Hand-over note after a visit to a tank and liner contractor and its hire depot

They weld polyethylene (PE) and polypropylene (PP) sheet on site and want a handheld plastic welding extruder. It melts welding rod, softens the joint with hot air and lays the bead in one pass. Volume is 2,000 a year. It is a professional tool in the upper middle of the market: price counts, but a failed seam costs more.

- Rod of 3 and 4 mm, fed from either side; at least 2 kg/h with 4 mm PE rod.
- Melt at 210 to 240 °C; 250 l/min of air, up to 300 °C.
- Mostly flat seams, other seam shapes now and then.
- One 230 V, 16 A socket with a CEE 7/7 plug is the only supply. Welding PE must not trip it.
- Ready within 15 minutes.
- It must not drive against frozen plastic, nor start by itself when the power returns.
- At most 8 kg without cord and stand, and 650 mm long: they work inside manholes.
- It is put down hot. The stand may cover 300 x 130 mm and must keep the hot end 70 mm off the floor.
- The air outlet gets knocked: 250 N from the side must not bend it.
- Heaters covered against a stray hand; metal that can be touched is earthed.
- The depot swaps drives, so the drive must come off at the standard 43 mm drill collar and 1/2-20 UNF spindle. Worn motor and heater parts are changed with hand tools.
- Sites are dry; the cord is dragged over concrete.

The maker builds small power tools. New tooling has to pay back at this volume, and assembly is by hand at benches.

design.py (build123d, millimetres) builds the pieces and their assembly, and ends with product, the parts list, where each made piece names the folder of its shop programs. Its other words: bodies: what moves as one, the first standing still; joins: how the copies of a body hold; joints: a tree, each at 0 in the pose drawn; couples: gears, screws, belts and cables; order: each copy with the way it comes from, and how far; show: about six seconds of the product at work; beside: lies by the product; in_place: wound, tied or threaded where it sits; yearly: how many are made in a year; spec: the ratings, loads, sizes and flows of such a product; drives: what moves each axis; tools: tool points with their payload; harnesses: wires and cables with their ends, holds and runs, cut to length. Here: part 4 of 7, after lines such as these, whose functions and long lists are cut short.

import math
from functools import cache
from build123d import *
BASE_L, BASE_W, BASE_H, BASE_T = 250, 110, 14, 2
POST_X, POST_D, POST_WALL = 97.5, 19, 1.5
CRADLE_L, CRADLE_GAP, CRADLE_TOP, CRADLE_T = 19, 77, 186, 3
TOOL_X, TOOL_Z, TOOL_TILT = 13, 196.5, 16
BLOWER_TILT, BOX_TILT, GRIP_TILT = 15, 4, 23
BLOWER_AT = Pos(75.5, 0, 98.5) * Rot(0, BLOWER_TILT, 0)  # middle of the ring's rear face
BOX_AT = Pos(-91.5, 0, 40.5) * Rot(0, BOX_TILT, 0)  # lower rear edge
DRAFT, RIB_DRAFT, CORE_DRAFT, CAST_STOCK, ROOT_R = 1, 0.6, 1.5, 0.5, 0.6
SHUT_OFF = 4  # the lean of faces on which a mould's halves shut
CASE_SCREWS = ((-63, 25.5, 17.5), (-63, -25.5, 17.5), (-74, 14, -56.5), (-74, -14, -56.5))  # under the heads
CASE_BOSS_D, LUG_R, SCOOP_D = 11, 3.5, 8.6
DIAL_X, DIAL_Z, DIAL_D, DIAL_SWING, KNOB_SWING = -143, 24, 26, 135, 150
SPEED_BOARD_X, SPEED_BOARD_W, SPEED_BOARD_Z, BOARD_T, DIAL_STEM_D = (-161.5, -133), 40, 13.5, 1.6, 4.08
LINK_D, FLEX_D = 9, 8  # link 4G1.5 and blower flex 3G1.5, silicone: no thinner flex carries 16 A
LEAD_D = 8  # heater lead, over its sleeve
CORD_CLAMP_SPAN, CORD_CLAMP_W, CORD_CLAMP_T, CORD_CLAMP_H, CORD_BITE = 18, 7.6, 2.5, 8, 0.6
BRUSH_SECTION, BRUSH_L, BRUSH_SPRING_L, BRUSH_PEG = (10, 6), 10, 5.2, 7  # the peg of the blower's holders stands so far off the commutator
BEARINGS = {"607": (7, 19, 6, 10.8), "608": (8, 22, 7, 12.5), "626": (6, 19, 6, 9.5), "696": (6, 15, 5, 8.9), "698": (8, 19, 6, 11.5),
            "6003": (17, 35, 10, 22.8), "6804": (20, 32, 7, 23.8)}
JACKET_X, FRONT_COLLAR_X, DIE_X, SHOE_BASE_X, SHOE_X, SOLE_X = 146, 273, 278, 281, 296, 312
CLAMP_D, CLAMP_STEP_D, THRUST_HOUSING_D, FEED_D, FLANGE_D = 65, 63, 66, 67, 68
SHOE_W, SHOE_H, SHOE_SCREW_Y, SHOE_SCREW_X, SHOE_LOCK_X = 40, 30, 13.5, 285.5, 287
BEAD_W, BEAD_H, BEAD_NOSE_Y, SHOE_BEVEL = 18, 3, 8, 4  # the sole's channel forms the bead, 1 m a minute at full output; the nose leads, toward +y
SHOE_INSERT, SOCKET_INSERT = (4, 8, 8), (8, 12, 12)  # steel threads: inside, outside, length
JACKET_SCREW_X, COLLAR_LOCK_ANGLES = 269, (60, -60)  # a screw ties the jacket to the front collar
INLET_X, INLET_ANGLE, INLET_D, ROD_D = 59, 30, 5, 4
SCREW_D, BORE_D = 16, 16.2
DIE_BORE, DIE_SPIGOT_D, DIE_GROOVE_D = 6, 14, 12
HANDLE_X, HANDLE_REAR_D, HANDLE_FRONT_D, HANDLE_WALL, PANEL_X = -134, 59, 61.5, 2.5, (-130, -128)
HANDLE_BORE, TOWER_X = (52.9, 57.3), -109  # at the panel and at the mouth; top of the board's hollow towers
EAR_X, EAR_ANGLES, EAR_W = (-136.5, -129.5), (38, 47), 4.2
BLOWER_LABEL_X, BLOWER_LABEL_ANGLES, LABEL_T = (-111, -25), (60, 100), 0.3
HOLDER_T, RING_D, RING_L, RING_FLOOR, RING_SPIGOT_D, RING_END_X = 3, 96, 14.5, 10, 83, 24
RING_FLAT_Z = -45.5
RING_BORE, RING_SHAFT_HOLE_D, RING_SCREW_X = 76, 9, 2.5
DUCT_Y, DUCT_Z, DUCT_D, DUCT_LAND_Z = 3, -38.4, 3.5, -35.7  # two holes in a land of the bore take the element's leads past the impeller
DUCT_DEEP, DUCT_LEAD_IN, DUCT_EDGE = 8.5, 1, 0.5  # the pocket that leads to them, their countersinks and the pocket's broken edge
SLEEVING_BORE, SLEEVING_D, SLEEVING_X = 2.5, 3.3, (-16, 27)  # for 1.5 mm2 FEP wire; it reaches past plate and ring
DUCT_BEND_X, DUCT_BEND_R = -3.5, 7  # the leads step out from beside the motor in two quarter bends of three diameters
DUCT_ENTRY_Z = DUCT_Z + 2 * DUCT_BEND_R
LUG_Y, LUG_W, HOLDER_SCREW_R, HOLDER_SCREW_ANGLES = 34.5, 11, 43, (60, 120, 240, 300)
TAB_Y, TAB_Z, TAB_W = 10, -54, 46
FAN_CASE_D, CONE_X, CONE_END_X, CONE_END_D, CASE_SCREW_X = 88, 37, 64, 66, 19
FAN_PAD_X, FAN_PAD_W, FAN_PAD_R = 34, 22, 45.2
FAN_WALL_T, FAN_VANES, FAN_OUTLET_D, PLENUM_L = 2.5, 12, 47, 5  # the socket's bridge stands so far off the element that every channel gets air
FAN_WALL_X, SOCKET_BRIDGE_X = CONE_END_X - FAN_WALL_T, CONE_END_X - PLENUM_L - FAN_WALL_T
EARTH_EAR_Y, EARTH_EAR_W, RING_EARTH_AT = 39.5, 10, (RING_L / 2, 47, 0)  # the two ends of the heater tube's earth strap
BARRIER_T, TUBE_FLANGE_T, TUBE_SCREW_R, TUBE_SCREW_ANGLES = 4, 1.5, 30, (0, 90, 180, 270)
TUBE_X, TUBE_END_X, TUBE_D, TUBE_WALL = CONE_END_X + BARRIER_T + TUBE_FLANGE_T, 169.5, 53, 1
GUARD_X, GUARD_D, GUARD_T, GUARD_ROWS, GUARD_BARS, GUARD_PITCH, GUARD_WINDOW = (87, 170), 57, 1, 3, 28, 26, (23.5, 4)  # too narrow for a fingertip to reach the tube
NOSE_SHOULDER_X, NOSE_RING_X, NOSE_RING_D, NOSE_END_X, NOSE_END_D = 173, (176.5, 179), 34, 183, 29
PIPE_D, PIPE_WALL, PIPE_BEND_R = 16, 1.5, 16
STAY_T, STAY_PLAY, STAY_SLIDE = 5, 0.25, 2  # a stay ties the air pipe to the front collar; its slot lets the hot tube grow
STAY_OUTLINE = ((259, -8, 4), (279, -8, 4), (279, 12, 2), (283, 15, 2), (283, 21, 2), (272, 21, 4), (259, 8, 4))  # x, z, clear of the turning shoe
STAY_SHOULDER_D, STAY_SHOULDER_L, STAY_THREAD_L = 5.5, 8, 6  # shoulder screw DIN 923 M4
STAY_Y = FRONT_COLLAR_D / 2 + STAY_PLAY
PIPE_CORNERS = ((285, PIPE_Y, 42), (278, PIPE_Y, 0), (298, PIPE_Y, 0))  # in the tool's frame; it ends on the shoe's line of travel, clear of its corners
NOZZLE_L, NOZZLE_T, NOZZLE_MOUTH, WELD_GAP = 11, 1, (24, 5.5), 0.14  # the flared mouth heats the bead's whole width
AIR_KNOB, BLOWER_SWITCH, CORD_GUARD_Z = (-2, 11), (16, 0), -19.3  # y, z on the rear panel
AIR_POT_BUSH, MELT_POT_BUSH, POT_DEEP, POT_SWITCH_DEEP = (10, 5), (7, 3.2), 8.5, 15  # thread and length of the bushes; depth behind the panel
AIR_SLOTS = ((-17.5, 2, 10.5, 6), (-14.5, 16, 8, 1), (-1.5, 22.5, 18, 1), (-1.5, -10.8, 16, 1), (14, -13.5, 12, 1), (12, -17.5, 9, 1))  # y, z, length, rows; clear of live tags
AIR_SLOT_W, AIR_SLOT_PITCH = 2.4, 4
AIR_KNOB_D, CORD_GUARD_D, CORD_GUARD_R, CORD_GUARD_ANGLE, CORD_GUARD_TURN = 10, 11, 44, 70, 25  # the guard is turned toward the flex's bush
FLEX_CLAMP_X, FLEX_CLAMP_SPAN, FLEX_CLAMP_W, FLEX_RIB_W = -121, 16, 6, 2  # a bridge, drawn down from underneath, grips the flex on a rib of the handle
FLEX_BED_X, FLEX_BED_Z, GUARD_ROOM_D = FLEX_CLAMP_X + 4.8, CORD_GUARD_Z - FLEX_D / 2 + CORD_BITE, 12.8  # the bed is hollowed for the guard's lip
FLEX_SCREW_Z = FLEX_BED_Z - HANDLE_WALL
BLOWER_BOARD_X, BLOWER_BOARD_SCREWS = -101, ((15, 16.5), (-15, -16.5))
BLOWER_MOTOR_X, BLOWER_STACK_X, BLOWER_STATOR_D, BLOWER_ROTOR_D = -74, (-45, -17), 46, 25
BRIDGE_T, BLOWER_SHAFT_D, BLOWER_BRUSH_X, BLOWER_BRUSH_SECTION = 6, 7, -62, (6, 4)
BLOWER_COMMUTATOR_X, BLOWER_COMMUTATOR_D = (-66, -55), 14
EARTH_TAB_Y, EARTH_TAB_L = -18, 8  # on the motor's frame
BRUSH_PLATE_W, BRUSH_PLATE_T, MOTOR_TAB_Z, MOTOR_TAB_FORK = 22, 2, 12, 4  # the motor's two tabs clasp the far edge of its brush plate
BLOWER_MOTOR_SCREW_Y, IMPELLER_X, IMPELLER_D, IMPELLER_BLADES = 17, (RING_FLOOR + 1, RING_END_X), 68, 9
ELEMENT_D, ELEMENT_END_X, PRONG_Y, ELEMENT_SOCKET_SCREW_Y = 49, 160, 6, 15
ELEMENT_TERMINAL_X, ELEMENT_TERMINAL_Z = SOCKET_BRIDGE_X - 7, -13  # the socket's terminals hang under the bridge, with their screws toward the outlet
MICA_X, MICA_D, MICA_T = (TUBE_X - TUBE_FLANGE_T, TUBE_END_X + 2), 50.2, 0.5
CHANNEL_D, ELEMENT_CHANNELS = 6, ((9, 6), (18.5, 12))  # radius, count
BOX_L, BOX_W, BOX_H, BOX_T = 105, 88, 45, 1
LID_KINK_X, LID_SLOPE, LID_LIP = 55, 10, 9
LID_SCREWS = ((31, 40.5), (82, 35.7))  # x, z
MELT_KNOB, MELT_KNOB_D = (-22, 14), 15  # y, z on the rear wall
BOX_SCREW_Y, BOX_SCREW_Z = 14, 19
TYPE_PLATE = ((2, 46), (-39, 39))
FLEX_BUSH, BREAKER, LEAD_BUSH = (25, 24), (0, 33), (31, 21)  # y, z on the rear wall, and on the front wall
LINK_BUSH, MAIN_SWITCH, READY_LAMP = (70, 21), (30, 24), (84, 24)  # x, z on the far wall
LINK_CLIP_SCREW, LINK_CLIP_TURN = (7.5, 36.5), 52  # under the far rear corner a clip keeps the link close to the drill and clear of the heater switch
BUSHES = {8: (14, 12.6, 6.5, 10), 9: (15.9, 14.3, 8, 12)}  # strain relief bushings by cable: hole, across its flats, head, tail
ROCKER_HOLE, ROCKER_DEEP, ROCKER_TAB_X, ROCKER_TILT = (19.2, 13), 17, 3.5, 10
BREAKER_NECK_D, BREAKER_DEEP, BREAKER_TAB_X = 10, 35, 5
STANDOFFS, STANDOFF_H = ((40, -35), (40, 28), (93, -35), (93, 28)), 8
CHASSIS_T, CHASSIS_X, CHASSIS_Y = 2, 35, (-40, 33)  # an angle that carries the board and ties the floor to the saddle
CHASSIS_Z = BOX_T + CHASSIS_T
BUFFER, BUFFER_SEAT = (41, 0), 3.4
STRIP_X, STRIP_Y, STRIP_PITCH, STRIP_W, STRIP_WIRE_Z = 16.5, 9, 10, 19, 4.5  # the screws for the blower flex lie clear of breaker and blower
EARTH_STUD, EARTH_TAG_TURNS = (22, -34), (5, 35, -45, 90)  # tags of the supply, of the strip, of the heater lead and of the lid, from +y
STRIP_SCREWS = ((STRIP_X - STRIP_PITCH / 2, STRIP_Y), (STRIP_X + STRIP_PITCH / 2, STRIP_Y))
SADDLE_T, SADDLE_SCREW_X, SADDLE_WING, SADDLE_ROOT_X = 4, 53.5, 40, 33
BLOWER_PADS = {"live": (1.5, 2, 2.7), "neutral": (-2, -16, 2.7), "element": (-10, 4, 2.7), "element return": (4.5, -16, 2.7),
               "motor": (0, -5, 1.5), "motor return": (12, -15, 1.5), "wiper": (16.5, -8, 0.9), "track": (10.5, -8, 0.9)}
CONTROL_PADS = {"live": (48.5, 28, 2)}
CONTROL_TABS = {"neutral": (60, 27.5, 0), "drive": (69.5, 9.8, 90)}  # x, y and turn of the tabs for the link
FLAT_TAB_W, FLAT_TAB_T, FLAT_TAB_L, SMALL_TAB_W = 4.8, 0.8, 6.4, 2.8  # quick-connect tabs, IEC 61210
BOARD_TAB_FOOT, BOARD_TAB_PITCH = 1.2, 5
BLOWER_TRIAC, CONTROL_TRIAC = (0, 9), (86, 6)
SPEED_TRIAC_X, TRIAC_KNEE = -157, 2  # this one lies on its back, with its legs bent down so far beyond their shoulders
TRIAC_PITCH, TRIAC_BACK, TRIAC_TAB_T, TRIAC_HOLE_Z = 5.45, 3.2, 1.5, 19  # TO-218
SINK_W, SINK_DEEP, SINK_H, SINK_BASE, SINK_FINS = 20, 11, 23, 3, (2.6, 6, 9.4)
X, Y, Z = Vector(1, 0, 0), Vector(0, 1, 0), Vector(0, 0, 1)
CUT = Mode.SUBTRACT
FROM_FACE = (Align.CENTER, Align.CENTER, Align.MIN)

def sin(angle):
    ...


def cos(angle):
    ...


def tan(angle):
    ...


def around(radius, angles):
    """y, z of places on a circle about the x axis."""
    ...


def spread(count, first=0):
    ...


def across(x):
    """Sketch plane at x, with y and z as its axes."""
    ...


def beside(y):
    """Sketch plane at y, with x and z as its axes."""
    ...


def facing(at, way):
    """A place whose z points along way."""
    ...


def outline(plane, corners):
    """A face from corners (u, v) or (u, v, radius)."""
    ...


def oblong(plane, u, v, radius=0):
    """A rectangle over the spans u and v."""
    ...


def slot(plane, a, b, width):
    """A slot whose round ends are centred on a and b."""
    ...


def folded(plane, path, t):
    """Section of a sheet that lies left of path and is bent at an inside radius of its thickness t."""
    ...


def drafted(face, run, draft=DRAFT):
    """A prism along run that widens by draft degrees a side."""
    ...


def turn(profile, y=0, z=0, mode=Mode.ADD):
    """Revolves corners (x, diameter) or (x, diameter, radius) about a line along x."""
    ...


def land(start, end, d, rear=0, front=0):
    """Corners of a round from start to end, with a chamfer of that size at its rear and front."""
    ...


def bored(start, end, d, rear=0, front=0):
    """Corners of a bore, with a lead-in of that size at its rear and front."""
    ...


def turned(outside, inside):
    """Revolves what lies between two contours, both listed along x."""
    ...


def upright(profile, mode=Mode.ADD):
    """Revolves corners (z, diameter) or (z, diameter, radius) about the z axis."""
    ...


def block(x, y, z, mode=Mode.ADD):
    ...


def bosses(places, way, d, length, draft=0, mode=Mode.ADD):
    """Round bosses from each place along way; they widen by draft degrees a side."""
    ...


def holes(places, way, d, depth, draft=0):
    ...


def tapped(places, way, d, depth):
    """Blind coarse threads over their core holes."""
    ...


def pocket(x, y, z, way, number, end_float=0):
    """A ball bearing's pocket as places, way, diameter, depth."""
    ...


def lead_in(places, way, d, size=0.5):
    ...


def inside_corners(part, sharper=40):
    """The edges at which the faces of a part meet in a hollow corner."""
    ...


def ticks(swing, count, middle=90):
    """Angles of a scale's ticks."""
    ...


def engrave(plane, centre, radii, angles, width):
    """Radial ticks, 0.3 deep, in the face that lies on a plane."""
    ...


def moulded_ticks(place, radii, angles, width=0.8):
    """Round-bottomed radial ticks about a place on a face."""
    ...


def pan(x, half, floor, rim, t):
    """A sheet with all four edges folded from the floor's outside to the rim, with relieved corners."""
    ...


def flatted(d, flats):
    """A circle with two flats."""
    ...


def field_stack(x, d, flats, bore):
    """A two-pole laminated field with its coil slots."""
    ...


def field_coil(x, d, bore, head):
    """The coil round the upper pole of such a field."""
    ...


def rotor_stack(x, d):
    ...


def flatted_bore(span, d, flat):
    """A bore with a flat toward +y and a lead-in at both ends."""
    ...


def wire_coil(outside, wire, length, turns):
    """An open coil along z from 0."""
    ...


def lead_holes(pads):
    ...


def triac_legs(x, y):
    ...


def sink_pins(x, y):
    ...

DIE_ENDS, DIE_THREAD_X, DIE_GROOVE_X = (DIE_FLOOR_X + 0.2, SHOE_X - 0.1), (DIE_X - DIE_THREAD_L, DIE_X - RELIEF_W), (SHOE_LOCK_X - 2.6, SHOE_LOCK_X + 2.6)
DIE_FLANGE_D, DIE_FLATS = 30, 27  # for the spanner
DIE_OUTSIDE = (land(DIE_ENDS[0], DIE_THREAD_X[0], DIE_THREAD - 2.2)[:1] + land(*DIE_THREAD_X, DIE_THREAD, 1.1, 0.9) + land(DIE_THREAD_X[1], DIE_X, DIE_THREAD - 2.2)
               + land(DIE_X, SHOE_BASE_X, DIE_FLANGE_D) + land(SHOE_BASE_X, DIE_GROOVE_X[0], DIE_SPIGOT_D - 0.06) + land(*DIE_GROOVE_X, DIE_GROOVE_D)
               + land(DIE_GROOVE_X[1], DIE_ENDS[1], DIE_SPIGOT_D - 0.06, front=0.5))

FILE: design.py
DIE_INSIDE = [(DIE_ENDS[0], BORE_D), (DIE_ENDS[0] + (BORE_D - DIE_BORE) / 2 / tan(30), DIE_BORE), (DIE_ENDS[1], DIE_BORE)]


def make_die():
    with BuildPart() as die:
        turned(DIE_OUTSIDE, DIE_INSIDE)
        for side in (-1, 1):
            block((DIE_X, SHOE_BASE_X), (side * DIE_FLATS / 2, side * DIE_FLANGE_D), (-10, 10), CUT)
    return die.part


SHOE_BASE_INSIDE = bored(SHOE_BASE_X, SHOE_X, DIE_SPIGOT_D, rear=0.5)
SHOE_HOLES, SHOE_HEAD_SEATS = [([(SHOE_BASE_X, y, 0) for y in (-SHOE_SCREW_Y, SHOE_SCREW_Y)], X, d, end - SHOE_BASE_X) for d, end in ((4.5, SHOE_X), (8, SHOE_SCREW_X))]
SHOE_LOCK_THREADS = [([(SHOE_LOCK_X, 0, side * SHOE_H / 2)], Z * -side, 5, 11) for side in (-1, 1)]


def shoe_face(x):
    return oblong(across(x), (-SHOE_W / 2, SHOE_W / 2), (-SHOE_H / 2, SHOE_H / 2), 0.5)


def make_shoe_base():
    with BuildPart() as base:
        extrude(shoe_face(SHOE_BASE_X), SHOE_X - SHOE_BASE_X, dir=X)
        turn([(SHOE_BASE_X, 0), *SHOE_BASE_INSIDE, (SHOE_X, 0)], mode=CUT)
        for hole in (SHOE_HOLES, SHOE_HEAD_SEATS, *SHOE_LOCK_THREADS):
            holes(*hole)
    return base.part


BEAD_FLOOR_X, BEAD_CORNER_R, SOLE_MOUTH_D = SOLE_X - BEAD_H, 5, 9
SHOE_THREADS = ([(SHOE_X, y, 0) for y in (-SHOE_SCREW_Y, SHOE_SCREW_Y)], X, *SHOE_INSERT[1:])


def make_shoe():
    with BuildPart() as shoe:
        extrude(shoe_face(SHOE_X), SOLE_X - SHOE_X, dir=X)
        extrude(oblong(across(BEAD_FLOOR_X), (-SHOE_W, BEAD_NOSE_Y), (-BEAD_W / 2, BEAD_W / 2), BEAD_CORNER_R), BEAD_H, dir=X, mode=CUT)
        nose = SHOE_W / 2
        extrude(outline(Plane.XY, [(SOLE_X, nose - SHOE_BEVEL), (SOLE_X, nose), (SOLE_X - SHOE_BEVEL, nose)]), SHOE_H, both=True, mode=CUT)
        turn([(SHOE_X, 0), *bored(SHOE_X, BEAD_FLOOR_X, DIE_BORE, front=(SOLE_MOUTH_D - DIE_BORE) / 2), (BEAD_FLOOR_X, 0)], mode=CUT)
        tapped(*SHOE_THREADS)
    return shoe.part


def make_welding_rod():
    with BuildPart() as rod:
        upright([(-60, 0), (-60, ROD_D), (12, ROD_D), (12, 0)])
    return rod.part


def make_bead():
    with BuildPart() as bead:
        turn([(DIE_X - 3, 0), (DIE_X - 3, DIE_BORE - 0.1), (SOLE_X, DIE_BORE - 0.1, 2.5), (SOLE_X, 0)])
    return bead.part


# ======== Hot air blower


def handle_skin():
    return [(HANDLE_X, 0), (HANDLE_X, HANDLE_REAR_D, 1.2), (-HOLDER_T, HANDLE_FRONT_D), (-HOLDER_T, 0)]


def board_towers(top, width, reach, depth):
    """From the board's two screws out to the radius reach, and from top back toward the panel."""
    return [drafted(slot(across(top), spot, Vector(spot).normalized() * (reach - width / 2), width), -X * depth) for spot in BLOWER_BOARD_SCREWS]


def tower_pockets():
    return board_towers(TOWER_X - 1.8, 3.4, HANDLE_BORE[0] / 2 - 0.8, TOWER_X - PANEL_X[0])


FLEX_SCREWS = [(FLEX_CLAMP_X, side * FLEX_CLAMP_SPAN / 2, FLEX_SCREW_Z) for side in (-1, 1)]


def flex_screw_holes():
    with BuildPart() as pins:
        add([drafted(slot(Plane.XY.offset(z), (PANEL_X[1] + 3, y), (x, y), 5.9), -Z * 30) for x, y, z in FLEX_SCREWS])  # they sink the heads and core out the bed
        bosses(FLEX_SCREWS, Z, 3.2, HANDLE_WALL, -DRAFT)
    return pins.solids()


def guard_room():
    """The hollow in the flex's bed behind its rib; it is cored through the panel, under the guard's flange."""
    start, end = PANEL_X[0] - 1, FLEX_CLAMP_X - FLEX_RIB_W / 2
    with BuildPart() as room:
        bosses([(start, 0, CORD_GUARD_Z)], X, GUARD_ROOM_D + 2 * (PANEL_X[1] - start) * tan(SHUT_OFF), end - start, -SHUT_OFF)
        split(bisect_by=Plane((start, 0, FLEX_BED_Z + 1), z_dir=(sin(SHUT_OFF), 0, cos(SHUT_OFF))), keep=Keep.BOTTOM)
    return room.part


def make_blower_handle():
    front, (outside, inside), recess = -HOLDER_T, PANEL_X, HANDLE_REAR_D - 2 * HANDLE_WALL
    lugs = [(front, y, 0) for y in (-LUG_Y, LUG_Y)]
    posts = [(BLOWER_BOARD_X, y, z) for y, z in BLOWER_BOARD_SCREWS]
    with BuildPart() as bed:
        slope = [(x, FLEX_BED_Z + (FLEX_CLAMP_X - FLEX_CLAMP_W / 2 - x) * tan(RIB_DRAFT)) for x in (inside - 1, FLEX_BED_X)]
        extrude(outline(beside(0), [*slope, (FLEX_BED_X, -HANDLE_REAR_D), (inside - 1, -HANDLE_REAR_D)]), HANDLE_REAR_D, dir=Y, both=True)
        bosses([(outside, 0, 0)], X, HANDLE_REAR_D - HANDLE_WALL, -outside, mode=Mode.INTERSECT)
        turn([(FLEX_CLAMP_X + FLEX_RIB_W / 2, 0), (FLEX_CLAMP_X + FLEX_RIB_W / 2, GUARD_ROOM_D - 0.2, ROOT_R), (FLEX_BED_X, GUARD_ROOM_D), (FLEX_BED_X, 0)], z=CORD_GUARD_Z, mode=CUT)
    with BuildPart() as room:
        turn([(inside, 0), (inside, HANDLE_BORE[0], 0.8), (front, HANDLE_BORE[1]), (front, 0)])
        add(board_towers(TOWER_X, 6.8, HANDLE_FRONT_D / 2, TOWER_X - HANDLE_X), mode=CUT)
        for _, y, z in posts:
            turn([(BLOWER_BOARD_X, 0), (BLOWER_BOARD_X, 5.2), (TOWER_X, 5.4, ROOT_R), (TOWER_X, 6.7), (TOWER_X - 1, 0)], y, z, CUT)
    with BuildPart() as handle:
        turn(handle_skin())
        extrude(slot(across(front), (-LUG_Y, 0), (LUG_Y, 0), LUG_W), -10, taper=2)
        fillet(inside_corners(handle.part), ROOT_R)
        for side in (-1, 1):  # two ears on the rim shield the cord guard
            extrude(slot(across(EAR_X[1]), *around(HANDLE_REAR_D / 2, [side * angle - 90 for angle in EAR_ANGLES]), EAR_W), EAR_X[0] - EAR_X[1], taper=2)
        add(room.part, mode=CUT)
        fillet([edge for edge in inside_corners(handle.part) if math.hypot(edge.center().Y, edge.center().Z) < HANDLE_BORE[1] / 2], ROOT_R)
        turn([(HANDLE_X, 0), (HANDLE_X, recess), (outside, recess - 0.3, ROOT_R), (outside, 0)], mode=CUT)
        add(bed.part)
        add([*tower_pockets(), guard_room(), *flex_screw_holes()], mode=CUT)
        holes(posts, -X, 2.45, 8.6, -RIB_DRAFT)
        holes(lugs, -X, 2.45, 8.5, -RIB_DRAFT)
        for _, y, _ in lugs:  # cored round the screw
            turn([(front, 5.4), (front - 7, 5.6, 0.5), (front - 7, 7.8, 0.5), (front, 8)], y, mode=CUT)
        moulded_ticks(facing((outside, *AIR_KNOB), -X), (7.2, 9.2), ticks(KNOB_SWING, 11, -90))
        with BuildSketch(across(outside)):
            with Locations(AIR_KNOB):
                Circle(AIR_POT_BUSH[0] / 2 + 0.15)
            with Locations(BLOWER_SWITCH):
                RectangleRounded(*ROCKER_HOLE[::-1], 0.3)
            with Locations((0, CORD_GUARD_Z)):
                Circle(CORD_GUARD_D / 2)
            for y, z, length, rows in AIR_SLOTS:
                with Locations((y, z)), GridLocations(0, AIR_SLOT_PITCH, 1, rows):
                    SlotOverall(length, AIR_SLOT_W)
        extrude(amount=inside - outside, mode=CUT)
    return handle.part


def make_flex_clamp():  # its back lies on z = 0; the screws end blind in its legs
    ends, high = [(0, side * FLEX_CLAMP_SPAN / 2) for side in (-1, 1)], CORD_CLAMP_T + FLEX_D - CORD_BITE
    feet, gap = [(x, y, -high) for x, y in ends], (FLEX_CLAMP_SPAN - FLEX_CLAMP_W) / 2
    with BuildPart() as clamp:
        add(drafted(slot(Plane.XY, *ends, FLEX_CLAMP_W), -Z * high, -RIB_DRAFT))
        extrude(outline(across(0), [(-gap - 0.2, -high), (-gap, -CORD_CLAMP_T, 1), (gap, -CORD_CLAMP_T, 1), (gap + 0.2, -high)]), FLEX_CLAMP_W, both=True, mode=CUT)
        add(drafted(slot(Plane.XY.offset(-CORD_CLAMP_T), *ends, FLEX_RIB_W), -Z * CORD_BITE, -30))  # bites the sheath
        holes(feet, Z, 2.4, 8, -RIB_DRAFT)
    return clamp.part


def make_blower_label():
    ends = [(x, HANDLE_REAR_D + (HANDLE_FRONT_D - HANDLE_REAR_D) * (x - HANDLE_X) / (-HOLDER_T - HANDLE_X)) for x in BLOWER_LABEL_X]
    section = outline(Plane.XY, [*[(x, d / 2) for x, d in ends], *[(x, d / 2 + LABEL_T) for x, d in ends[::-1]]])
    start, end = BLOWER_LABEL_ANGLES
    with BuildPart() as label:
        revolve(Rot(start, 0, 0) * section, Axis.X, end - start)
    return label.part


def make_holder_plate():
    with BuildPart() as plate:
        with BuildSketch(across(-HOLDER_T)):
            Circle(RING_D / 2)
            with Locations((0, TAB_Z + 6.5)):
                RectangleRounded(TAB_W, 24, 3)
            Circle(HANDLE_FRONT_D / 2 - HANDLE_WALL, mode=CUT)
            with Locations(*around(HOLDER_SCREW_R, HOLDER_SCREW_ANGLES), (-LUG_Y, 0), (LUG_Y, 0)):
                Circle(1.7, mode=CUT)
            with Locations((-TAB_Y, TAB_Z), (TAB_Y, TAB_Z)):
                Circle(2.25, mode=CUT)
        extrude(amount=HOLDER_T)
    return plate.part


RING_OUTSIDE = land(0, RING_L, RING_D, 0.5, 0.5) + land(RING_L, RING_END_X, RING_SPIGOT_D - 0.5, front=0.5)
RING_INSIDE = bored(0, RING_FLOOR, RING_SHAFT_HOLE_D) + bored(RING_FLOOR, RING_END_X, -2 * DUCT_LAND_Z - 1)
RING_AIR_HOLES = ([(RING_FLOOR, y, z) for y in (-6.5, 6.5) for z in (-13.5, 13.5)], -X, 11, RING_FLOOR)  # to the impeller's eye
DUCT_POCKET = ((0, -28.5), (0, -36.5), 14)  # the leads come to their holes under the holder plate
DUCT_HOLES = ([(RING_END_X, y, DUCT_Z) for y in (-DUCT_Y, DUCT_Y)], -X, DUCT_D, RING_END_X - DUCT_DEEP)
DUCT_MOUTHS, DUCT_OUTLET_EDGE = [(DUCT_DEEP, y, z) for _, y, z in DUCT_HOLES[0]], 0.3
RING_EARTH_THREAD = ([RING_EARTH_AT], -Y, 4, 12)  # tapped through the wall
RING_SCREWS = [(RING_FLOOR, side * y, 0) for side in (-1, 1) for y in (BLOWER_MOTOR_SCREW_Y, LUG_Y)]
RING_SCREW_HOLES, RING_HEAD_SEATS = (RING_SCREWS, -X, 3.4, RING_FLOOR), (RING_SCREWS, -X, 6, RING_FLOOR - RING_SCREW_X)
HOLDER_THREADS = ([(0, y, z) for y, z in around(HOLDER_SCREW_R, HOLDER_SCREW_ANGLES)], X, 3, 7)
RING_SIDE_THREADS = [([(CASE_SCREW_X, side * RING_SPIGOT_D / 2, 0)], Y * -side, 3, 5) for side in (-1, 1)]


def impeller_chamber():
    """The ring's bore with the land for the leads, on its floor."""
    with BuildSketch(across(RING_FLOOR)) as chamber:
        Circle(RING_BORE / 2)
        with Locations((0, DUCT_LAND_Z)):
            Rectangle(RING_BORE, RING_BORE, align=(Align.CENTER, Align.MAX), mode=CUT)
        fillet(chamber.vertices().group_by(Axis.Y)[0], 10)
    return chamber.sketch


def make_blower_ring():
    with BuildPart() as ring:
        turned(RING_OUTSIDE, RING_INSIDE)
        extrude(impeller_chamber(), RING_END_X - RING_FLOOR, dir=X, mode=CUT)
        extrude(slot(across(0), *DUCT_POCKET), DUCT_DEEP, dir=X, mode=CUT)
        chamfer(ring.edges(Select.LAST).group_by(Axis.X)[0], DUCT_EDGE)
        block((0, RING_L), (RING_EARTH_AT[1], RING_D), (-RING_D / 2, RING_D / 2), CUT)  # seat of the earth tag
        tapped(*RING_EARTH_THREAD)
        block((0, RING_L), (-RING_D / 2, RING_D / 2), (-RING_D, RING_FLAT_Z), CUT)
        for hole in (RING_AIR_HOLES, DUCT_HOLES, RING_SCREW_HOLES, RING_HEAD_SEATS, *RING_SIDE_THREADS):
            holes(*hole)
        lead_in(DUCT_MOUTHS, X, DUCT_D, DUCT_LEAD_IN)
        lead_in(*DUCT_HOLES[:3], DUCT_OUTLET_EDGE)
        tapped(*HOLDER_THREADS)
    return ring.part


def duct_path():
    """The middle of a lead on its way through the blower ring, on y = 0."""
    (rear, front), step, r = SLEEVING_X, DUCT_BEND_X + 2 * DUCT_BEND_R, DUCT_BEND_R
    with BuildLine(Plane.XZ) as path:
        Line((rear, DUCT_ENTRY_Z), (DUCT_BEND_X, DUCT_ENTRY_Z))
        CenterArc((DUCT_BEND_X, DUCT_Z + r), r, 90, -90)
        CenterArc((step, DUCT_Z + r), r, 180, 90)
        Line((step, DUCT_Z), (front, DUCT_Z))
    return path.wire()


def make_lead_sleeving():
    path = duct_path()
    with BuildPart() as sleeving:
        with BuildSketch(Plane(path @ 0, z_dir=path % 0)):
            Circle(SLEEVING_D / 2)
            Circle(SLEEVING_BORE / 2, mode=CUT)
        sweep(path=path)
    return sleeving.part


def fan_room(grow=0):
    """The hollow of the fan housing before its vanes, grown into the wall."""
    bore, floor, end_d = RING_SPIGOT_D + 2 * grow, FAN_WALL_X + grow, CONE_END_D - 3.5 + 2 * grow
    return [(RING_L, 0), (RING_L, bore + 0.1), (CONE_X - 0.5, bore - 0.4, 3), (floor, end_d, 1.2), (floor, 0)]


PLENUM = ([(CONE_END_X, 0, 0)], -X, FAN_OUTLET_D, PLENUM_L, -DRAFT)
FAN_SCREW_HOLES = [([(CASE_SCREW_X, side * (RING_SPIGOT_D / 2 - 0.5), 0)], Y * side, 3.4, 5) for side in (-1, 1)]


def make_fan_housing():
    screws = [(CONE_END_X, y, z) for y, z in around(TUBE_SCREW_R, TUBE_SCREW_ANGLES)]
    posts = [(SOCKET_BRIDGE_X - 6, y, 0) for y in (-ELEMENT_SOCKET_SCREW_Y, ELEMENT_SOCKET_SCREW_Y)]
    with BuildPart() as room:
        turn(fan_room())
        add(drafted(slot(across(SOCKET_BRIDGE_X), (-FAN_OUTLET_D / 2, 0), (FAN_OUTLET_D / 2, 0), 10), X * (CONE_END_X - SOCKET_BRIDGE_X)), mode=CUT)  # the socket's bridge
        holes(posts, X, 6, 7, DRAFT)
        for _, y, z in screws:  # bosses, tied to the wall
            extrude(slot(across(CONE_END_X), (y, z), (1.5 * y, 1.5 * z), 6), -11, taper=DRAFT, mode=CUT)
        for y, z in around(1, spread(FAN_VANES, 180 / FAN_VANES)):  # vanes take the swirl out of the air
            extrude(slot(across(CONE_END_X), (27.5 * y, 27.5 * z), (45 * y, 45 * z), 1.7), -34, taper=RIB_DRAFT, mode=CUT)
    with BuildPart() as pads:
        half = FAN_PAD_W / 2
        for plane in (Plane.XY, Plane.XZ):
            extrude(outline(plane, [(RING_L, -half), (FAN_PAD_X, 0.6 - half, 3), (FAN_PAD_X, half - 0.6, 3), (RING_L, half)]), FAN_CASE_D, both=True)
        turn([(RING_L, 0), (RING_L, 2 * FAN_PAD_R), (CONE_X, 2 * FAN_PAD_R - 0.5), (CONE_X, 0)], mode=Mode.INTERSECT)
    with BuildPart() as housing:
        turn([(RING_L, 0), (RING_L, FAN_CASE_D), (CONE_X, FAN_CASE_D - 0.5, 4), (CONE_END_X, CONE_END_D), (CONE_END_X, 0)])
        add(pads.part)
        add(room.part, mode=CUT)
        fillet(inside_corners(housing.part), ROOT_R)
        holes(*PLENUM)
        holes([(SOCKET_BRIDGE_X, y, 0) for y in (-PRONG_Y, PRONG_Y)], X, 5, FAN_WALL_T, -DRAFT)
        holes(posts, X, 2.45, 7.2, -RIB_DRAFT)
        holes(screws, -X, 2.45, 9.5, -RIB_DRAFT)
        for hole in FAN_SCREW_HOLES:
            holes(*hole)
    return housing.part


def tube_ring(x, t, bore):
    with BuildPart() as ring:
        with BuildSketch(across(x)):
            Circle(CONE_END_D / 2 + 0.5)
            Circle(bore / 2, mode=CUT)
            with Locations(*around(TUBE_SCREW_R, TUBE_SCREW_ANGLES)):
                Circle(1.6, mode=CUT)
        extrude(amount=t)
    return ring.part


def make_heat_barrier():
    return tube_ring(CONE_END_X, BARRIER_T, TUBE_D)


def make_tube_flange():
    rear = TUBE_X - TUBE_FLANGE_T
    with BuildPart() as flange:
        add(tube_ring(rear, TUBE_FLANGE_T, TUBE_D - 2 * TUBE_WALL))
        root, tip, half = CONE_END_D / 2 - 0.5, EARTH_EAR_Y + EARTH_EAR_W / 2, EARTH_EAR_W / 2
        extrude(outline(across(rear), [(root, -half), (tip, -half, half), (tip, half, half), (root, half)]), TUBE_FLANGE_T, dir=X)  # ear for the earth strap
        holes([(rear, EARTH_EAR_Y, 0)], X, 4.3, TUBE_FLANGE_T)
    return flange.part


def make_heater_tube():
    bore = TUBE_D - 2 * TUBE_WALL
    with BuildPart() as tube:
        turn([(TUBE_X, bore), (TUBE_X, TUBE_D), (TUBE_END_X, TUBE_D), (TUBE_END_X, bore)])
    return tube.part


def pipe_corners():
    """The air pipe's centre line in the blower's frame, from inside the nose to the outlet."""
    corners = [(BLOWER_AT.inverse() * Pos(corner)).position for corner in PIPE_CORNERS]
    nose = Vector(NOSE_END_X - 0.75, 0, 0)
    return [nose - (corners[0] - nose).normalized() * 11, *corners]


NOSE_X, NOSE_FLOOR_X = GUARD_X[1] - 4.5, NOSE_END_X - 1.5
NOSE_OUTSIDE = [(NOSE_X, GUARD_D - 2 * GUARD_T), (NOSE_SHOULDER_X, GUARD_D - 2 * GUARD_T, 3), (NOSE_RING_X[0], NOSE_RING_D, ROOT_R),
                (NOSE_RING_X[1], NOSE_RING_D, ROOT_R), (NOSE_RING_X[1], NOSE_END_D + 2, ROOT_R), (NOSE_END_X, NOSE_END_D)]
NOSE_INSIDE = (bored(NOSE_X, TUBE_END_X, TUBE_D + 0.1) + bored(TUBE_END_X, MICA_X[1], TUBE_D - 2 * TUBE_WALL)
               + [(NOSE_RING_X[0] - 0.5, NOSE_END_D - 0.5), (NOSE_FLOOR_X, NOSE_END_D - 2), (NOSE_FLOOR_X, 0)])


def make_heater_nose():
    start, corner, *_ = pipe_corners()
    with BuildPart() as nose:
        turned(NOSE_OUTSIDE + [(NOSE_END_X, 0)], NOSE_INSIDE)
        holes([start], (corner - start).normalized(), PIPE_D, 30)
    return nose.part


def pipe_runs():
    """Start, corner and end of the air pipe and of its elbow. The bends lie too close for the bender's clamp, so a butt weld joins them."""
    start, upper, lower, end = pipe_corners()
    seam = (upper + lower) / 2
    return (start, upper, seam), (seam, lower, end)


def bent_pipe(start, corner, end):
    with BuildPart() as pipe:
        with BuildLine():
            FilletPolyline(start, corner, end, radius=PIPE_BEND_R)
        with BuildSketch(Plane(start, z_dir=corner - start)):
            Circle(PIPE_D / 2)
            Circle(PIPE_D / 2 - PIPE_WALL, mode=CUT)
        sweep()
    return pipe.part


def make_air_pipe():
    return bent_pipe(*pipe_runs()[0])


def make_air_elbow():
    return bent_pipe(*pipe_runs()[1])


def make_pipe_stay():  # in the tool's frame
    ends = [(JACKET_SCREW_X + side * STAY_SLIDE, 0) for side in (-1, 1)]
    with BuildPart() as stay:
        extrude(outline(beside(STAY_Y), STAY_OUTLINE), STAY_T, dir=Y)
        extrude(slot(beside(STAY_Y), *ends, STAY_SHOULDER_D + STAY_PLAY), STAY_T, dir=Y, mode=CUT)
    return stay.part


def nozzle_flare(wall=0, past=1):
    """The +y half of the nozzle's inside, grown by wall. It runs from the pipe's end at x = 0 to the mouth, and reaches past both and the seam."""
    root, mouth = Vector(PIPE_D + 0.4, PIPE_D - 0.4) / 2 - Vector(NOZZLE_T, NOZZLE_T), Vector(NOZZLE_MOUTH) / 2
    slope = (mouth - root) / NOZZLE_L
    grow = Vector(1, 1) * wall * math.hypot(1, slope.X)
    sections = [(x, *(root + grow + slope * x)) for x in (-0.3, NOZZLE_L + past)]
    return Solid.make_loft([outline(across(x), [(-past, -z), (y, -z, y), (y, z, y), (-past, z)]).outer_wire() for x, z, y, _ in sections], ruled=True)


def make_nozzle_half():
    with BuildPart() as half:
        add(nozzle_flare(NOZZLE_T))
        add(nozzle_flare(), mode=CUT)
        block((0, NOZZLE_L), (WELD_GAP / 2, PIPE_D), (-PIPE_D, PIPE_D), Mode.INTERSECT)
    return half.part


def guard_rows():
    """x of the middle of each row of windows."""
    return [GUARD_X[0] + 3 + GUARD_WINDOW[0] / 2 + row * GUARD_PITCH for row in range(GUARD_ROWS)]


def make_heater_guard():
    rear, front = GUARD_X
    with BuildPart() as guard:
        turn([(rear, GUARD_D - 2 * GUARD_T), (rear, GUARD_D), (front, GUARD_D), (front, GUARD_D - 2 * GUARD_T)])
        with Locations(*[Rot(angle, 0, 0) * Pos(x, 0, GUARD_D / 2) for angle in spread(GUARD_BARS) for x in guard_rows()]):
            Box(*GUARD_WINDOW, 6, mode=CUT)
    return guard.part


def make_mica_sleeve():
    (rear, front), bore = MICA_X, MICA_D - 2 * MICA_T
    with BuildPart() as sleeve:
        turn([(rear, bore), (rear, MICA_D), (front, MICA_D), (front, bore)])
    return sleeve.part


def element_channels():
    return [place for radius, count in ELEMENT_CHANNELS for place in around(radius, spread(count, 180 / count))]


def make_element_body():
    flange = CONE_END_X + BARRIER_T
    with BuildPart() as body:
        turn([(CONE_END_X, 0), (CONE_END_X, TUBE_D - 0.3), (flange, TUBE_D - 0.3), (flange, ELEMENT_D), (ELEMENT_END_X, ELEMENT_D), (ELEMENT_END_X, 0)])
        holes([(CONE_END_X, y, z) for y, z in element_channels()], X, CHANNEL_D, ELEMENT_END_X - CONE_END_X)
        bosses([(CONE_END_X, y, 0) for y in (-PRONG_Y, PRONG_Y)], -X, 3, PLENUM_L + 12)  # contact prongs
    return body.part


def make_element_coil():  # eighteen in series are 5.6 m of wire and 21 ohms
    return wire_coil(CHANNEL_D, 0.7, ELEMENT_END_X - TUBE_X - 12, 18)


def make_element_socket():
    front = SOCKET_BRIDGE_X
    with BuildPart() as socket:
        block((front - 12, front), (-11, 11), (-5, 5))
        block((front - 9, front - 6), (-19, 19), (-4, 4))
        block((front - 12, front - 2), (-11, 11), (ELEMENT_TERMINAL_Z, -5))
        holes([(ELEMENT_TERMINAL_X, y, ELEMENT_TERMINAL_Z) for y in (-PRONG_Y, PRONG_Y)], Z, 3, 7)
        holes([(front - 2, y, ELEMENT_TERMINAL_Z + 4) for y in (-PRONG_Y, PRONG_Y)], -X, 4.4, 2.5)
        holes([(front, y, 0) for y in (-PRONG_Y, PRONG_Y)], -X, 3, 10)
        holes([(front, y, 0) for y in (-ELEMENT_SOCKET_SCREW_Y, ELEMENT_SOCKET_SCREW_Y)], -X, 3.2, 10)
    return socket.part

def make_blower_motor():
    stack, rear, bearing = BLOWER_STACK_X, BLOWER_MOTOR_X, BEARINGS["696"]
    with BuildPart() as motor:
        add(field_stack(stack, BLOWER_STATOR_D, 40, BLOWER_ROTOR_D + 1))
        for start, end in ((stack[1], 0), (stack[0], rear)):  # the two bearing bridges
            out = math.copysign(1, end - start)
            inner = end - out * BRIDGE_T
            extrude(outline(Plane.XY, [(start, -22), (end, -22, 2), (end, 22, 2), (start, 22), (start, 19.5), (inner, 19.5), (inner, -19.5), (start, -19.5)]), 6.5, dir=Z, both=True)
            bosses([(inner, 0, 0)], X * out, bearing[1] + 3.5, BRIDGE_T)
            holes(*pocket(inner, 0, 0, X * out, "696"))
            holes([(inner, 0, 0)], X * out, bearing[1] - 3, BRIDGE_T)
        holes([(0, y, 0) for y in (-BLOWER_MOTOR_SCREW_Y, BLOWER_MOTOR_SCREW_Y)], -X, 3, BRIDGE_T)
        block((rear - EARTH_TAB_L, rear), (EARTH_TAB_Y - 0.4, EARTH_TAB_Y + 0.4), (-3.15, 3.15))  # earth tab 6.3
    return motor.part


def make_blower_brush_plate():
    peg = BLOWER_COMMUTATOR_D / 2 + BRUSH_PEG
    with BuildPart() as plate:
        with BuildSketch(across(BLOWER_MOTOR_X + BRIDGE_T)):
            RectangleRounded(BRUSH_PLATE_W, 2 * peg + 10, 5)
            Circle(BLOWER_COMMUTATOR_D / 2 + 1, mode=CUT)
            with Locations((0, -peg), (0, peg)):
                Circle(1.5, mode=CUT)
        extrude(amount=BRUSH_PLATE_T)
    return plate.part


def make_blower_motor_tab():  # from the brush plate's edge along y
    with BuildPart() as tab:
        block((-FLAT_TAB_W / 2, FLAT_TAB_W / 2), (-MOTOR_TAB_FORK, FLAT_TAB_L), (-FLAT_TAB_T / 2, FLAT_TAB_T / 2))
        block((-BRUSH_PLATE_T / 2, BRUSH_PLATE_T / 2), (-MOTOR_TAB_FORK, 0), (-FLAT_TAB_T, FLAT_TAB_T), CUT)
    return tab.part


def make_blower_coil():
    return field_coil(BLOWER_STACK_X, BLOWER_STATOR_D, BLOWER_ROTOR_D + 1, 7)


def make_blower_rotor():
    rear, (seat, nut), journal_d = BLOWER_MOTOR_X, IMPELLER_X, BEARINGS["696"][0]
    with BuildPart() as rotor:
        turn([(rear, 0), *land(rear, rear + BRIDGE_T, journal_d), *land(rear + BRIDGE_T, -BRIDGE_T, BLOWER_SHAFT_D), *land(-BRIDGE_T, seat + 1, journal_d),
              *land(seat + 1, nut - 0.5, 5), *land(nut - 0.5, nut + 6, 4), (nut + 6, 0)])
        add(rotor_stack(BLOWER_STACK_X, BLOWER_ROTOR_D))
        block((seat + 1, nut - 0.5), (2, 3), (-3, 3), CUT)  # flat for the impeller
    return rotor.part


def make_impeller():
    rear, front = IMPELLER_X

    def blade(x, t, back):
        ends = [[Vector(x, r * cos(a + math.degrees(side * t / r)), r * sin(a + math.degrees(side * t / r))) for r, a in ((14 + back, 0), (25, -22), (IMPELLER_D / 2 - 0.8 - back, -35))] for side in (-0.7, 0.7)]
        return Face(Wire([*[Edge.make_three_point_arc(*arc) for arc in ends], *[Edge.make_line(ends[0][k], ends[1][k]) for k in (0, 2)]]))

    with BuildPart() as impeller:
        turn([(rear + 1, 0), (rear + 1, 9.2), (front - 2, 9.6, 1), (front - 2, IMPELLER_D), (front, IMPELLER_D), (front, 0)])
        vane = loft([blade(front - 2, 1.6, 0), blade(rear, 1.1, 0.15)], ruled=True, mode=Mode.PRIVATE)
        add([Rot(angle, 0, 0) * vane for angle in spread(IMPELLER_BLADES)])
        fillet(inside_corners(impeller.part), ROOT_R)
        flatted_bore((rear + 1, front), 5.04, 2.02)
    return impeller.part


def make_blower_board():
    notch, floor = SINK_W / 2 - 1, BLOWER_TRIAC[1] + TRIAC_BACK + SINK_BASE + 0.6  # lets the air through the heat sink
    with BuildPart() as board:
        extrude(oblong(Plane.XY, (-19.5, 19.5), (-21, 21), 5), BOARD_T, dir=Z)
        extrude(oblong(Plane.XY, (-notch, notch), (floor, 30), 1), BOARD_T, dir=Z, mode=CUT)
        holes([(y, z, 0) for y, z in BLOWER_BOARD_SCREWS], Z, 3.2, BOARD_T)
        lead_holes([*BLOWER_PADS.values(), *triac_legs(*BLOWER_TRIAC), *sink_pins(*BLOWER_TRIAC)])
    return board.part


def make_triac(lying=False):  # the shoulder of its middle leg is on the origin
    with BuildPart() as triac:
        block((-7.6, 7.6), (TRIAC_BACK - 4.5, TRIAC_BACK), (3, 15.5))
        extrude(outline(beside(TRIAC_BACK), [(-7.6, 15), (7.6, 15), (7.6, 23.3, 4), (-7.6, 23.3, 4)]), TRIAC_TAB_T, dir=-Y)
        holes([(0, 0, TRIAC_HOLE_Z)], Y, 4.1, TRIAC_BACK)
        for x, _, _ in triac_legs(0, 0):
            if lying:
                extrude(folded(across(x), [(-0.3, 0), (-0.3, -TRIAC_KNEE - 0.3), (TRIAC_BACK + BOARD_T + 0.5, -TRIAC_KNEE - 0.3)], 0.6), 0.6, dir=X, both=True)
            else:
                block((x - 0.6, x + 0.6), (-0.3, 0.3), (-BOARD_T - 1, 0))
            block((x - 1, x + 1), (-0.3, 0.3), (0, 3))
    return triac.part


def make_heat_sink():  # behind the triac
    with BuildPart() as sink:
        block((-SINK_W / 2, SINK_W / 2), (TRIAC_BACK, TRIAC_BACK + SINK_BASE), (0, SINK_H))
        for x in SINK_FINS:
            block((x - 0.6, x + 0.6), (TRIAC_BACK, TRIAC_BACK + SINK_DEEP), (0, SINK_H))
        mirror(about=Plane.YZ)
        bosses([(x, y, 0) for x, y, _ in sink_pins(0, 0)], -Z, 1.2, BOARD_T + 1)
        holes([(0, TRIAC_BACK, TRIAC_HOLE_Z)], Y, 3, SINK_BASE)
    return sink.part


def knob(d, high, flutes, flute_d):
    """A fluted knob that is pushed 7 deep onto a splined 6 mm shaft; its web enters the shaft's slit."""
    with BuildPart() as body:
        upright([(0, 6.04), (0, d), (high, d - 0.5, 0.8), (high, 0), (7, 0), (7, 5.9)])
        add(drafted(oblong(Plane.XY.offset(7), (-0.55, 0.55), (-3.2, 3.2)), -Z * 2.5, -RIB_DRAFT))
        with PolarLocations(d / 2 + 0.2 * flute_d, flutes):
            Cone(flute_d / 2, flute_d / 2 + 0.25, high, align=FROM_FACE, mode=CUT)
        block((-0.4, 0.4), (1, d / 2), (high - 0.4, high), CUT)  # pointer
        if d > 14:  # cored between hub and skirt
            upright([(0, 8.2), (0, d - 3.6), (high - 1.6, d - 3.9, 0.5), (high - 1.6, 8.4, 0.5)], CUT)
    return body.part


def make_air_knob():
    return knob(AIR_KNOB_D, 9, 10, 1.2)


def make_cord_guard():  # from the panel's outside at the origin, bent down toward -x
    panel, d = PANEL_X[1] - PANEL_X[0], CORD_GUARD_D
    with BuildPart() as guard:
        turn([(-2, FLEX_D), *land(-2, 0, d + 2.5), *land(0, panel, d), (panel, d + 1.5), (panel + 2, d), (panel + 2, FLEX_D)])
        with BuildSketch(across(-2)):
            Circle(d / 2)
            Circle(FLEX_D / 2, mode=CUT)
        revolve(axis=Axis((-2, 0, -CORD_GUARD_R), -Y), revolution_arc=CORD_GUARD_ANGLE)
    return guard.part


# ======== Control box and saddle


def lid_z(x):
    """Height of the lid's underside."""
    return BOX_H - max(x - LID_KINK_X, 0) * tan(LID_SLOPE)


BUSH_PLACES = ((facing((0, *FLEX_BUSH), -X), FLEX_D), (facing((LINK_BUSH[0], BOX_W / 2, LINK_BUSH[1]), Y), LINK_D), (facing((BOX_L, *LEAD_BUSH), X), LEAD_D))
MELT_SCALE = (MELT_KNOB, (8.5, 10.5), ticks(KNOB_SWING, 11))  # a tick every 10 C


def make_box_tray():
    half = BOX_W / 2
    with BuildPart() as tray:
        pan((0, BOX_L), half, 0, BOX_H, BOX_T)
        rim = [(x, lid_z(x) - 1) for x in (0, LID_KINK_X, BOX_L - BOX_T)]
        extrude(outline(beside(0), [*rim, (BOX_L, rim[-1][1]), (BOX_L, BOX_H), (0, BOX_H)]), half, dir=Y, both=True, mode=CUT)
        holes([(x, -half, z) for x, z in LID_SCREWS], Y, 2.2, BOX_W)
        holes([(0, *MELT_KNOB)], X, 7.3, BOX_T)
        holes([(0, *BREAKER)], X, BREAKER_NECK_D + 0.3, BOX_T)
        for place, cord in BUSH_PLACES:
            extrude(place * flatted(*BUSHES[cord][:2]), -BOX_T, mode=CUT)
        holes([(BOX_L, y, BOX_SCREW_Z) for y in (-BOX_SCREW_Y, BOX_SCREW_Y)], -X, 4.5, BOX_T)
        with BuildSketch(beside(half)):
            with Locations(MAIN_SWITCH):
                Rectangle(*ROCKER_HOLE)
            with Locations(READY_LAMP):
                Circle(2.55)
        extrude(amount=BOX_T, mode=CUT)
        holes([(x, y, 0) for x, y in STANDOFFS + STRIP_SCREWS], Z, 3.4, BOX_T)
        holes([(*EARTH_STUD, 0), (*BUFFER, 0)], Z, 4.5, BOX_T)
        holes([(*LINK_CLIP_SCREW, 0)], Z, 5.5, BOX_T)
        engrave(across(0), *MELT_SCALE, 0.3)
    return tray.part


def make_box_chassis():
    (near, far), wall, foot, ear = CHASSIS_Y, BOX_L - BOX_T, STANDOFFS[-1][0] + 5, (EARTH_STUD[0] - 6, EARTH_STUD[1] + 6)
    with BuildPart() as chassis:
        extrude(outline(Plane.XY.offset(BOX_T), [(ear[0], near, 3), (foot, near), (foot, far, 3), (CHASSIS_X, far, 3), (CHASSIS_X, ear[1], 3), (*ear, 3)]), CHASSIS_T, dir=Z)
        extrude(folded(beside(near), [(foot, BOX_T), (wall, BOX_T), (wall, BOX_SCREW_Z + 6)], CHASSIS_T), BOX_SCREW_Y + 7 - near, dir=Y)
        extrude(oblong(Plane.XY, (52, 82), (near + 18, far - 18), 5), CHASSIS_Z, dir=Z, mode=CUT)
        holes([(x, y, 0) for x, y in STANDOFFS], Z, 3.4, CHASSIS_Z)
        holes([(*EARTH_STUD, 0), (*BUFFER, 0)], Z, 4.5, CHASSIS_Z)
        holes([(wall, y, BOX_SCREW_Z) for y in (-BOX_SCREW_Y, BOX_SCREW_Y)], -X, 4.5, CHASSIS_T)
    return chassis.part


def make_box_lid():
    half, rear, front = BOX_W / 2 + 0.1, -1.5, BOX_L + 1.5
    lips = [(-half, BOX_T - LID_LIP), (-half, 0), (half, 0), (half, BOX_T - LID_LIP)]
    slope = Vector(cos(LID_SLOPE), 0, -sin(LID_SLOPE))
    kink = Vector(LID_KINK_X, 0, BOX_H)  # the lips are notched here
    with BuildPart() as lid:
        extrude(folded(beside(0), [(x, lid_z(x)) for x in (rear, LID_KINK_X, front)], BOX_T), half - 2, dir=Y, both=True)
        extrude(folded(Plane(kink - X * 0.9, x_dir=Y, z_dir=X), lips, BOX_T), LID_KINK_X - 0.9 - rear, dir=-X)
        extrude(folded(Plane(kink + slope * 0.9, x_dir=Y, z_dir=slope), lips, BOX_T), (front - LID_KINK_X) / cos(LID_SLOPE) - 0.9, dir=slope)
        holes([(x, -BOX_W, z) for x, z in LID_SCREWS], Y, 3.2, 2 * BOX_W)
    return lid.part


def make_type_plate():
    with BuildPart() as plate:
        extrude(oblong(Plane.XY.offset(BOX_H + BOX_T), *TYPE_PLATE, 1.5), LABEL_T, dir=Z)
    return plate.part


def make_melt_knob():
    return knob(MELT_KNOB_D, 8.5, 10, 2.4)


def tab_pins(x, y, angle):
    return [(x + side * BOARD_TAB_PITCH / 2 * cos(angle), y + side * BOARD_TAB_PITCH / 2 * sin(angle), 1.5) for side in (-1, 1)]


def make_control_board():
    (x0, y0), (x1, y1) = STANDOFFS[0], STANDOFFS[-1]
    with BuildPart() as board:
        extrude(oblong(Plane.XY, (x0 - 4.5, x1 + 4.5), (y0 - 4.5, y1 + 4.5), 2), BOARD_T, dir=Z)
        holes([(x, y, 0) for x, y in STANDOFFS], Z, 3.2, BOARD_T)
        lead_holes([*CONTROL_PADS.values(), *triac_legs(*CONTROL_TRIAC), *sink_pins(*CONTROL_TRIAC)])
        lead_holes([pin for tab in CONTROL_TABS.values() for pin in tab_pins(*tab)])
    return board.part


def make_terminal_strip():  # three poles along y
    poles = [k * STRIP_PITCH for k in (-1, 0, 1)]
    with BuildPart() as strip:
        block((-5, 5), (poles[0], poles[-1]), (0, 14))
        for y in poles:
            block((-STRIP_W / 2, STRIP_W / 2), (y - 3.5, y + 3.5), (0, 9))
        bosses([(x, y, 9) for x in (-5.5, 5.5) for y in poles], Z, 6.4, 5)
        holes([(x, y, 14) for x in (-5.5, 5.5) for y in poles], -Z, 4.4, 4)
        for side in (-1, 1):
            holes([(side * STRIP_W / 2, y, STRIP_WIRE_Z) for y in poles], X * -side, 3.6, 6)
        holes([(0, side * STRIP_PITCH / 2, 0) for side in (-1, 1)], Z, 3.2, 14)
    return strip.part


SADDLE_TAB_HOLES = ([(BLOWER_AT * Pos(SADDLE_T, y, TAB_Z)).position for y in (-TAB_Y, TAB_Y)], Vector(-cos(BLOWER_TILT), 0, sin(BLOWER_TILT)), 4.5, SADDLE_T)


def bent_saddle():
    r, t, neck = THRUST_HOUSING_D / 2, SADDLE_T, 10.5

    def upstand(frame, x, top):
        """Top and foot of a leg that lies on the plane x of a frame."""
        high, low = ((frame * Pos(x, 0, z)).position for z in (top, top - 10))
        return (high.X, high.Z), (high.X + (low.X - high.X) * (r - high.Z) / (low.Z - high.Z), r)

    rear, front = upstand(BOX_AT, BOX_L, BOX_SCREW_Z + 6), upstand(BLOWER_AT, t, TAB_Z + 5.5)
    corner, wing = r * tan(SADDLE_WING / 2), 5
    tip = (corner + wing * cos(SADDLE_WING), r - wing * sin(SADDLE_WING))
    start, end, eye = SADDLE_ROOT_X, front[1][0] - 1.65 * t, (SADDLE_SCREW_X - 8, SADDLE_SCREW_X + 7)
    with BuildPart() as saddle:
        extrude(folded(beside(0), [*rear, (start - t, r)], t), BOX_SCREW_Y + 7, dir=Y, both=True)
        extrude(folded(beside(0), [(start - t, r), *front[::-1]], t), neck, dir=Y, both=True)
        extrude(BLOWER_AT * oblong(across(0), (-TAB_W / 2, TAB_W / 2), (TAB_Z - 5.5, TAB_Z + 5.5), 3), t)
        extrude(folded(across(start), [(-tip[0], tip[1]), (-corner, r), (corner, r), tip], t), end - start, dir=X)
        pad = outline(Plane.XY.offset(r), [(start, wing - corner), (eye[1], wing - corner, 3), (eye[1], 7, 3), (eye[0], 7, 3)])  # rooted behind the front bend
        mirror(extrude(Rot(-SADDLE_WING, 0, 0) * pad, t), Plane.XZ)
        for y, z in around(1, (90 - SADDLE_WING, 90 + SADDLE_WING)):
            holes([(SADDLE_SCREW_X, y * (r - 1), z * (r - 1))], (0, y, z), 5.5, 2 * t)
        with Locations(*[BOX_AT * facing((BOX_L + t / 2, y, BOX_SCREW_Z), X) for y in (-BOX_SCREW_Y, BOX_SCREW_Y)]):
            Cylinder(2.25, 2 * t, mode=CUT)
    return saddle.part


def make_saddle():
    with BuildPart() as saddle:
        add(bent_saddle())
        holes(*SADDLE_TAB_HOLES)
    return saddle.part


# ======== Stand


def cradle_floor():
    """Height at which the gear case's lower bosses meet the cradle's front edge."""
    under = CASE_SCREWS[2][2] - CASE_BOSS_D / 2 + 0.1  # with their draft
    return TOOL_Z + under / cos(TOOL_TILT) - (CRADLE_L / 2 - POST_X - TOOL_X) * tan(TOOL_TILT)


def make_stand_base():
    with BuildPart() as base:
        pan((-BASE_L / 2, BASE_L / 2), BASE_W / 2, BASE_H, 0, BASE_T)
        holes([(x, 0, 0) for x in (-POST_X, POST_X)], Z, 4, BASE_H)  # vents of the welded posts
    return base.part


def rear_post_length():
    return round(cradle_floor() - CRADLE_T - BASE_H, 1)
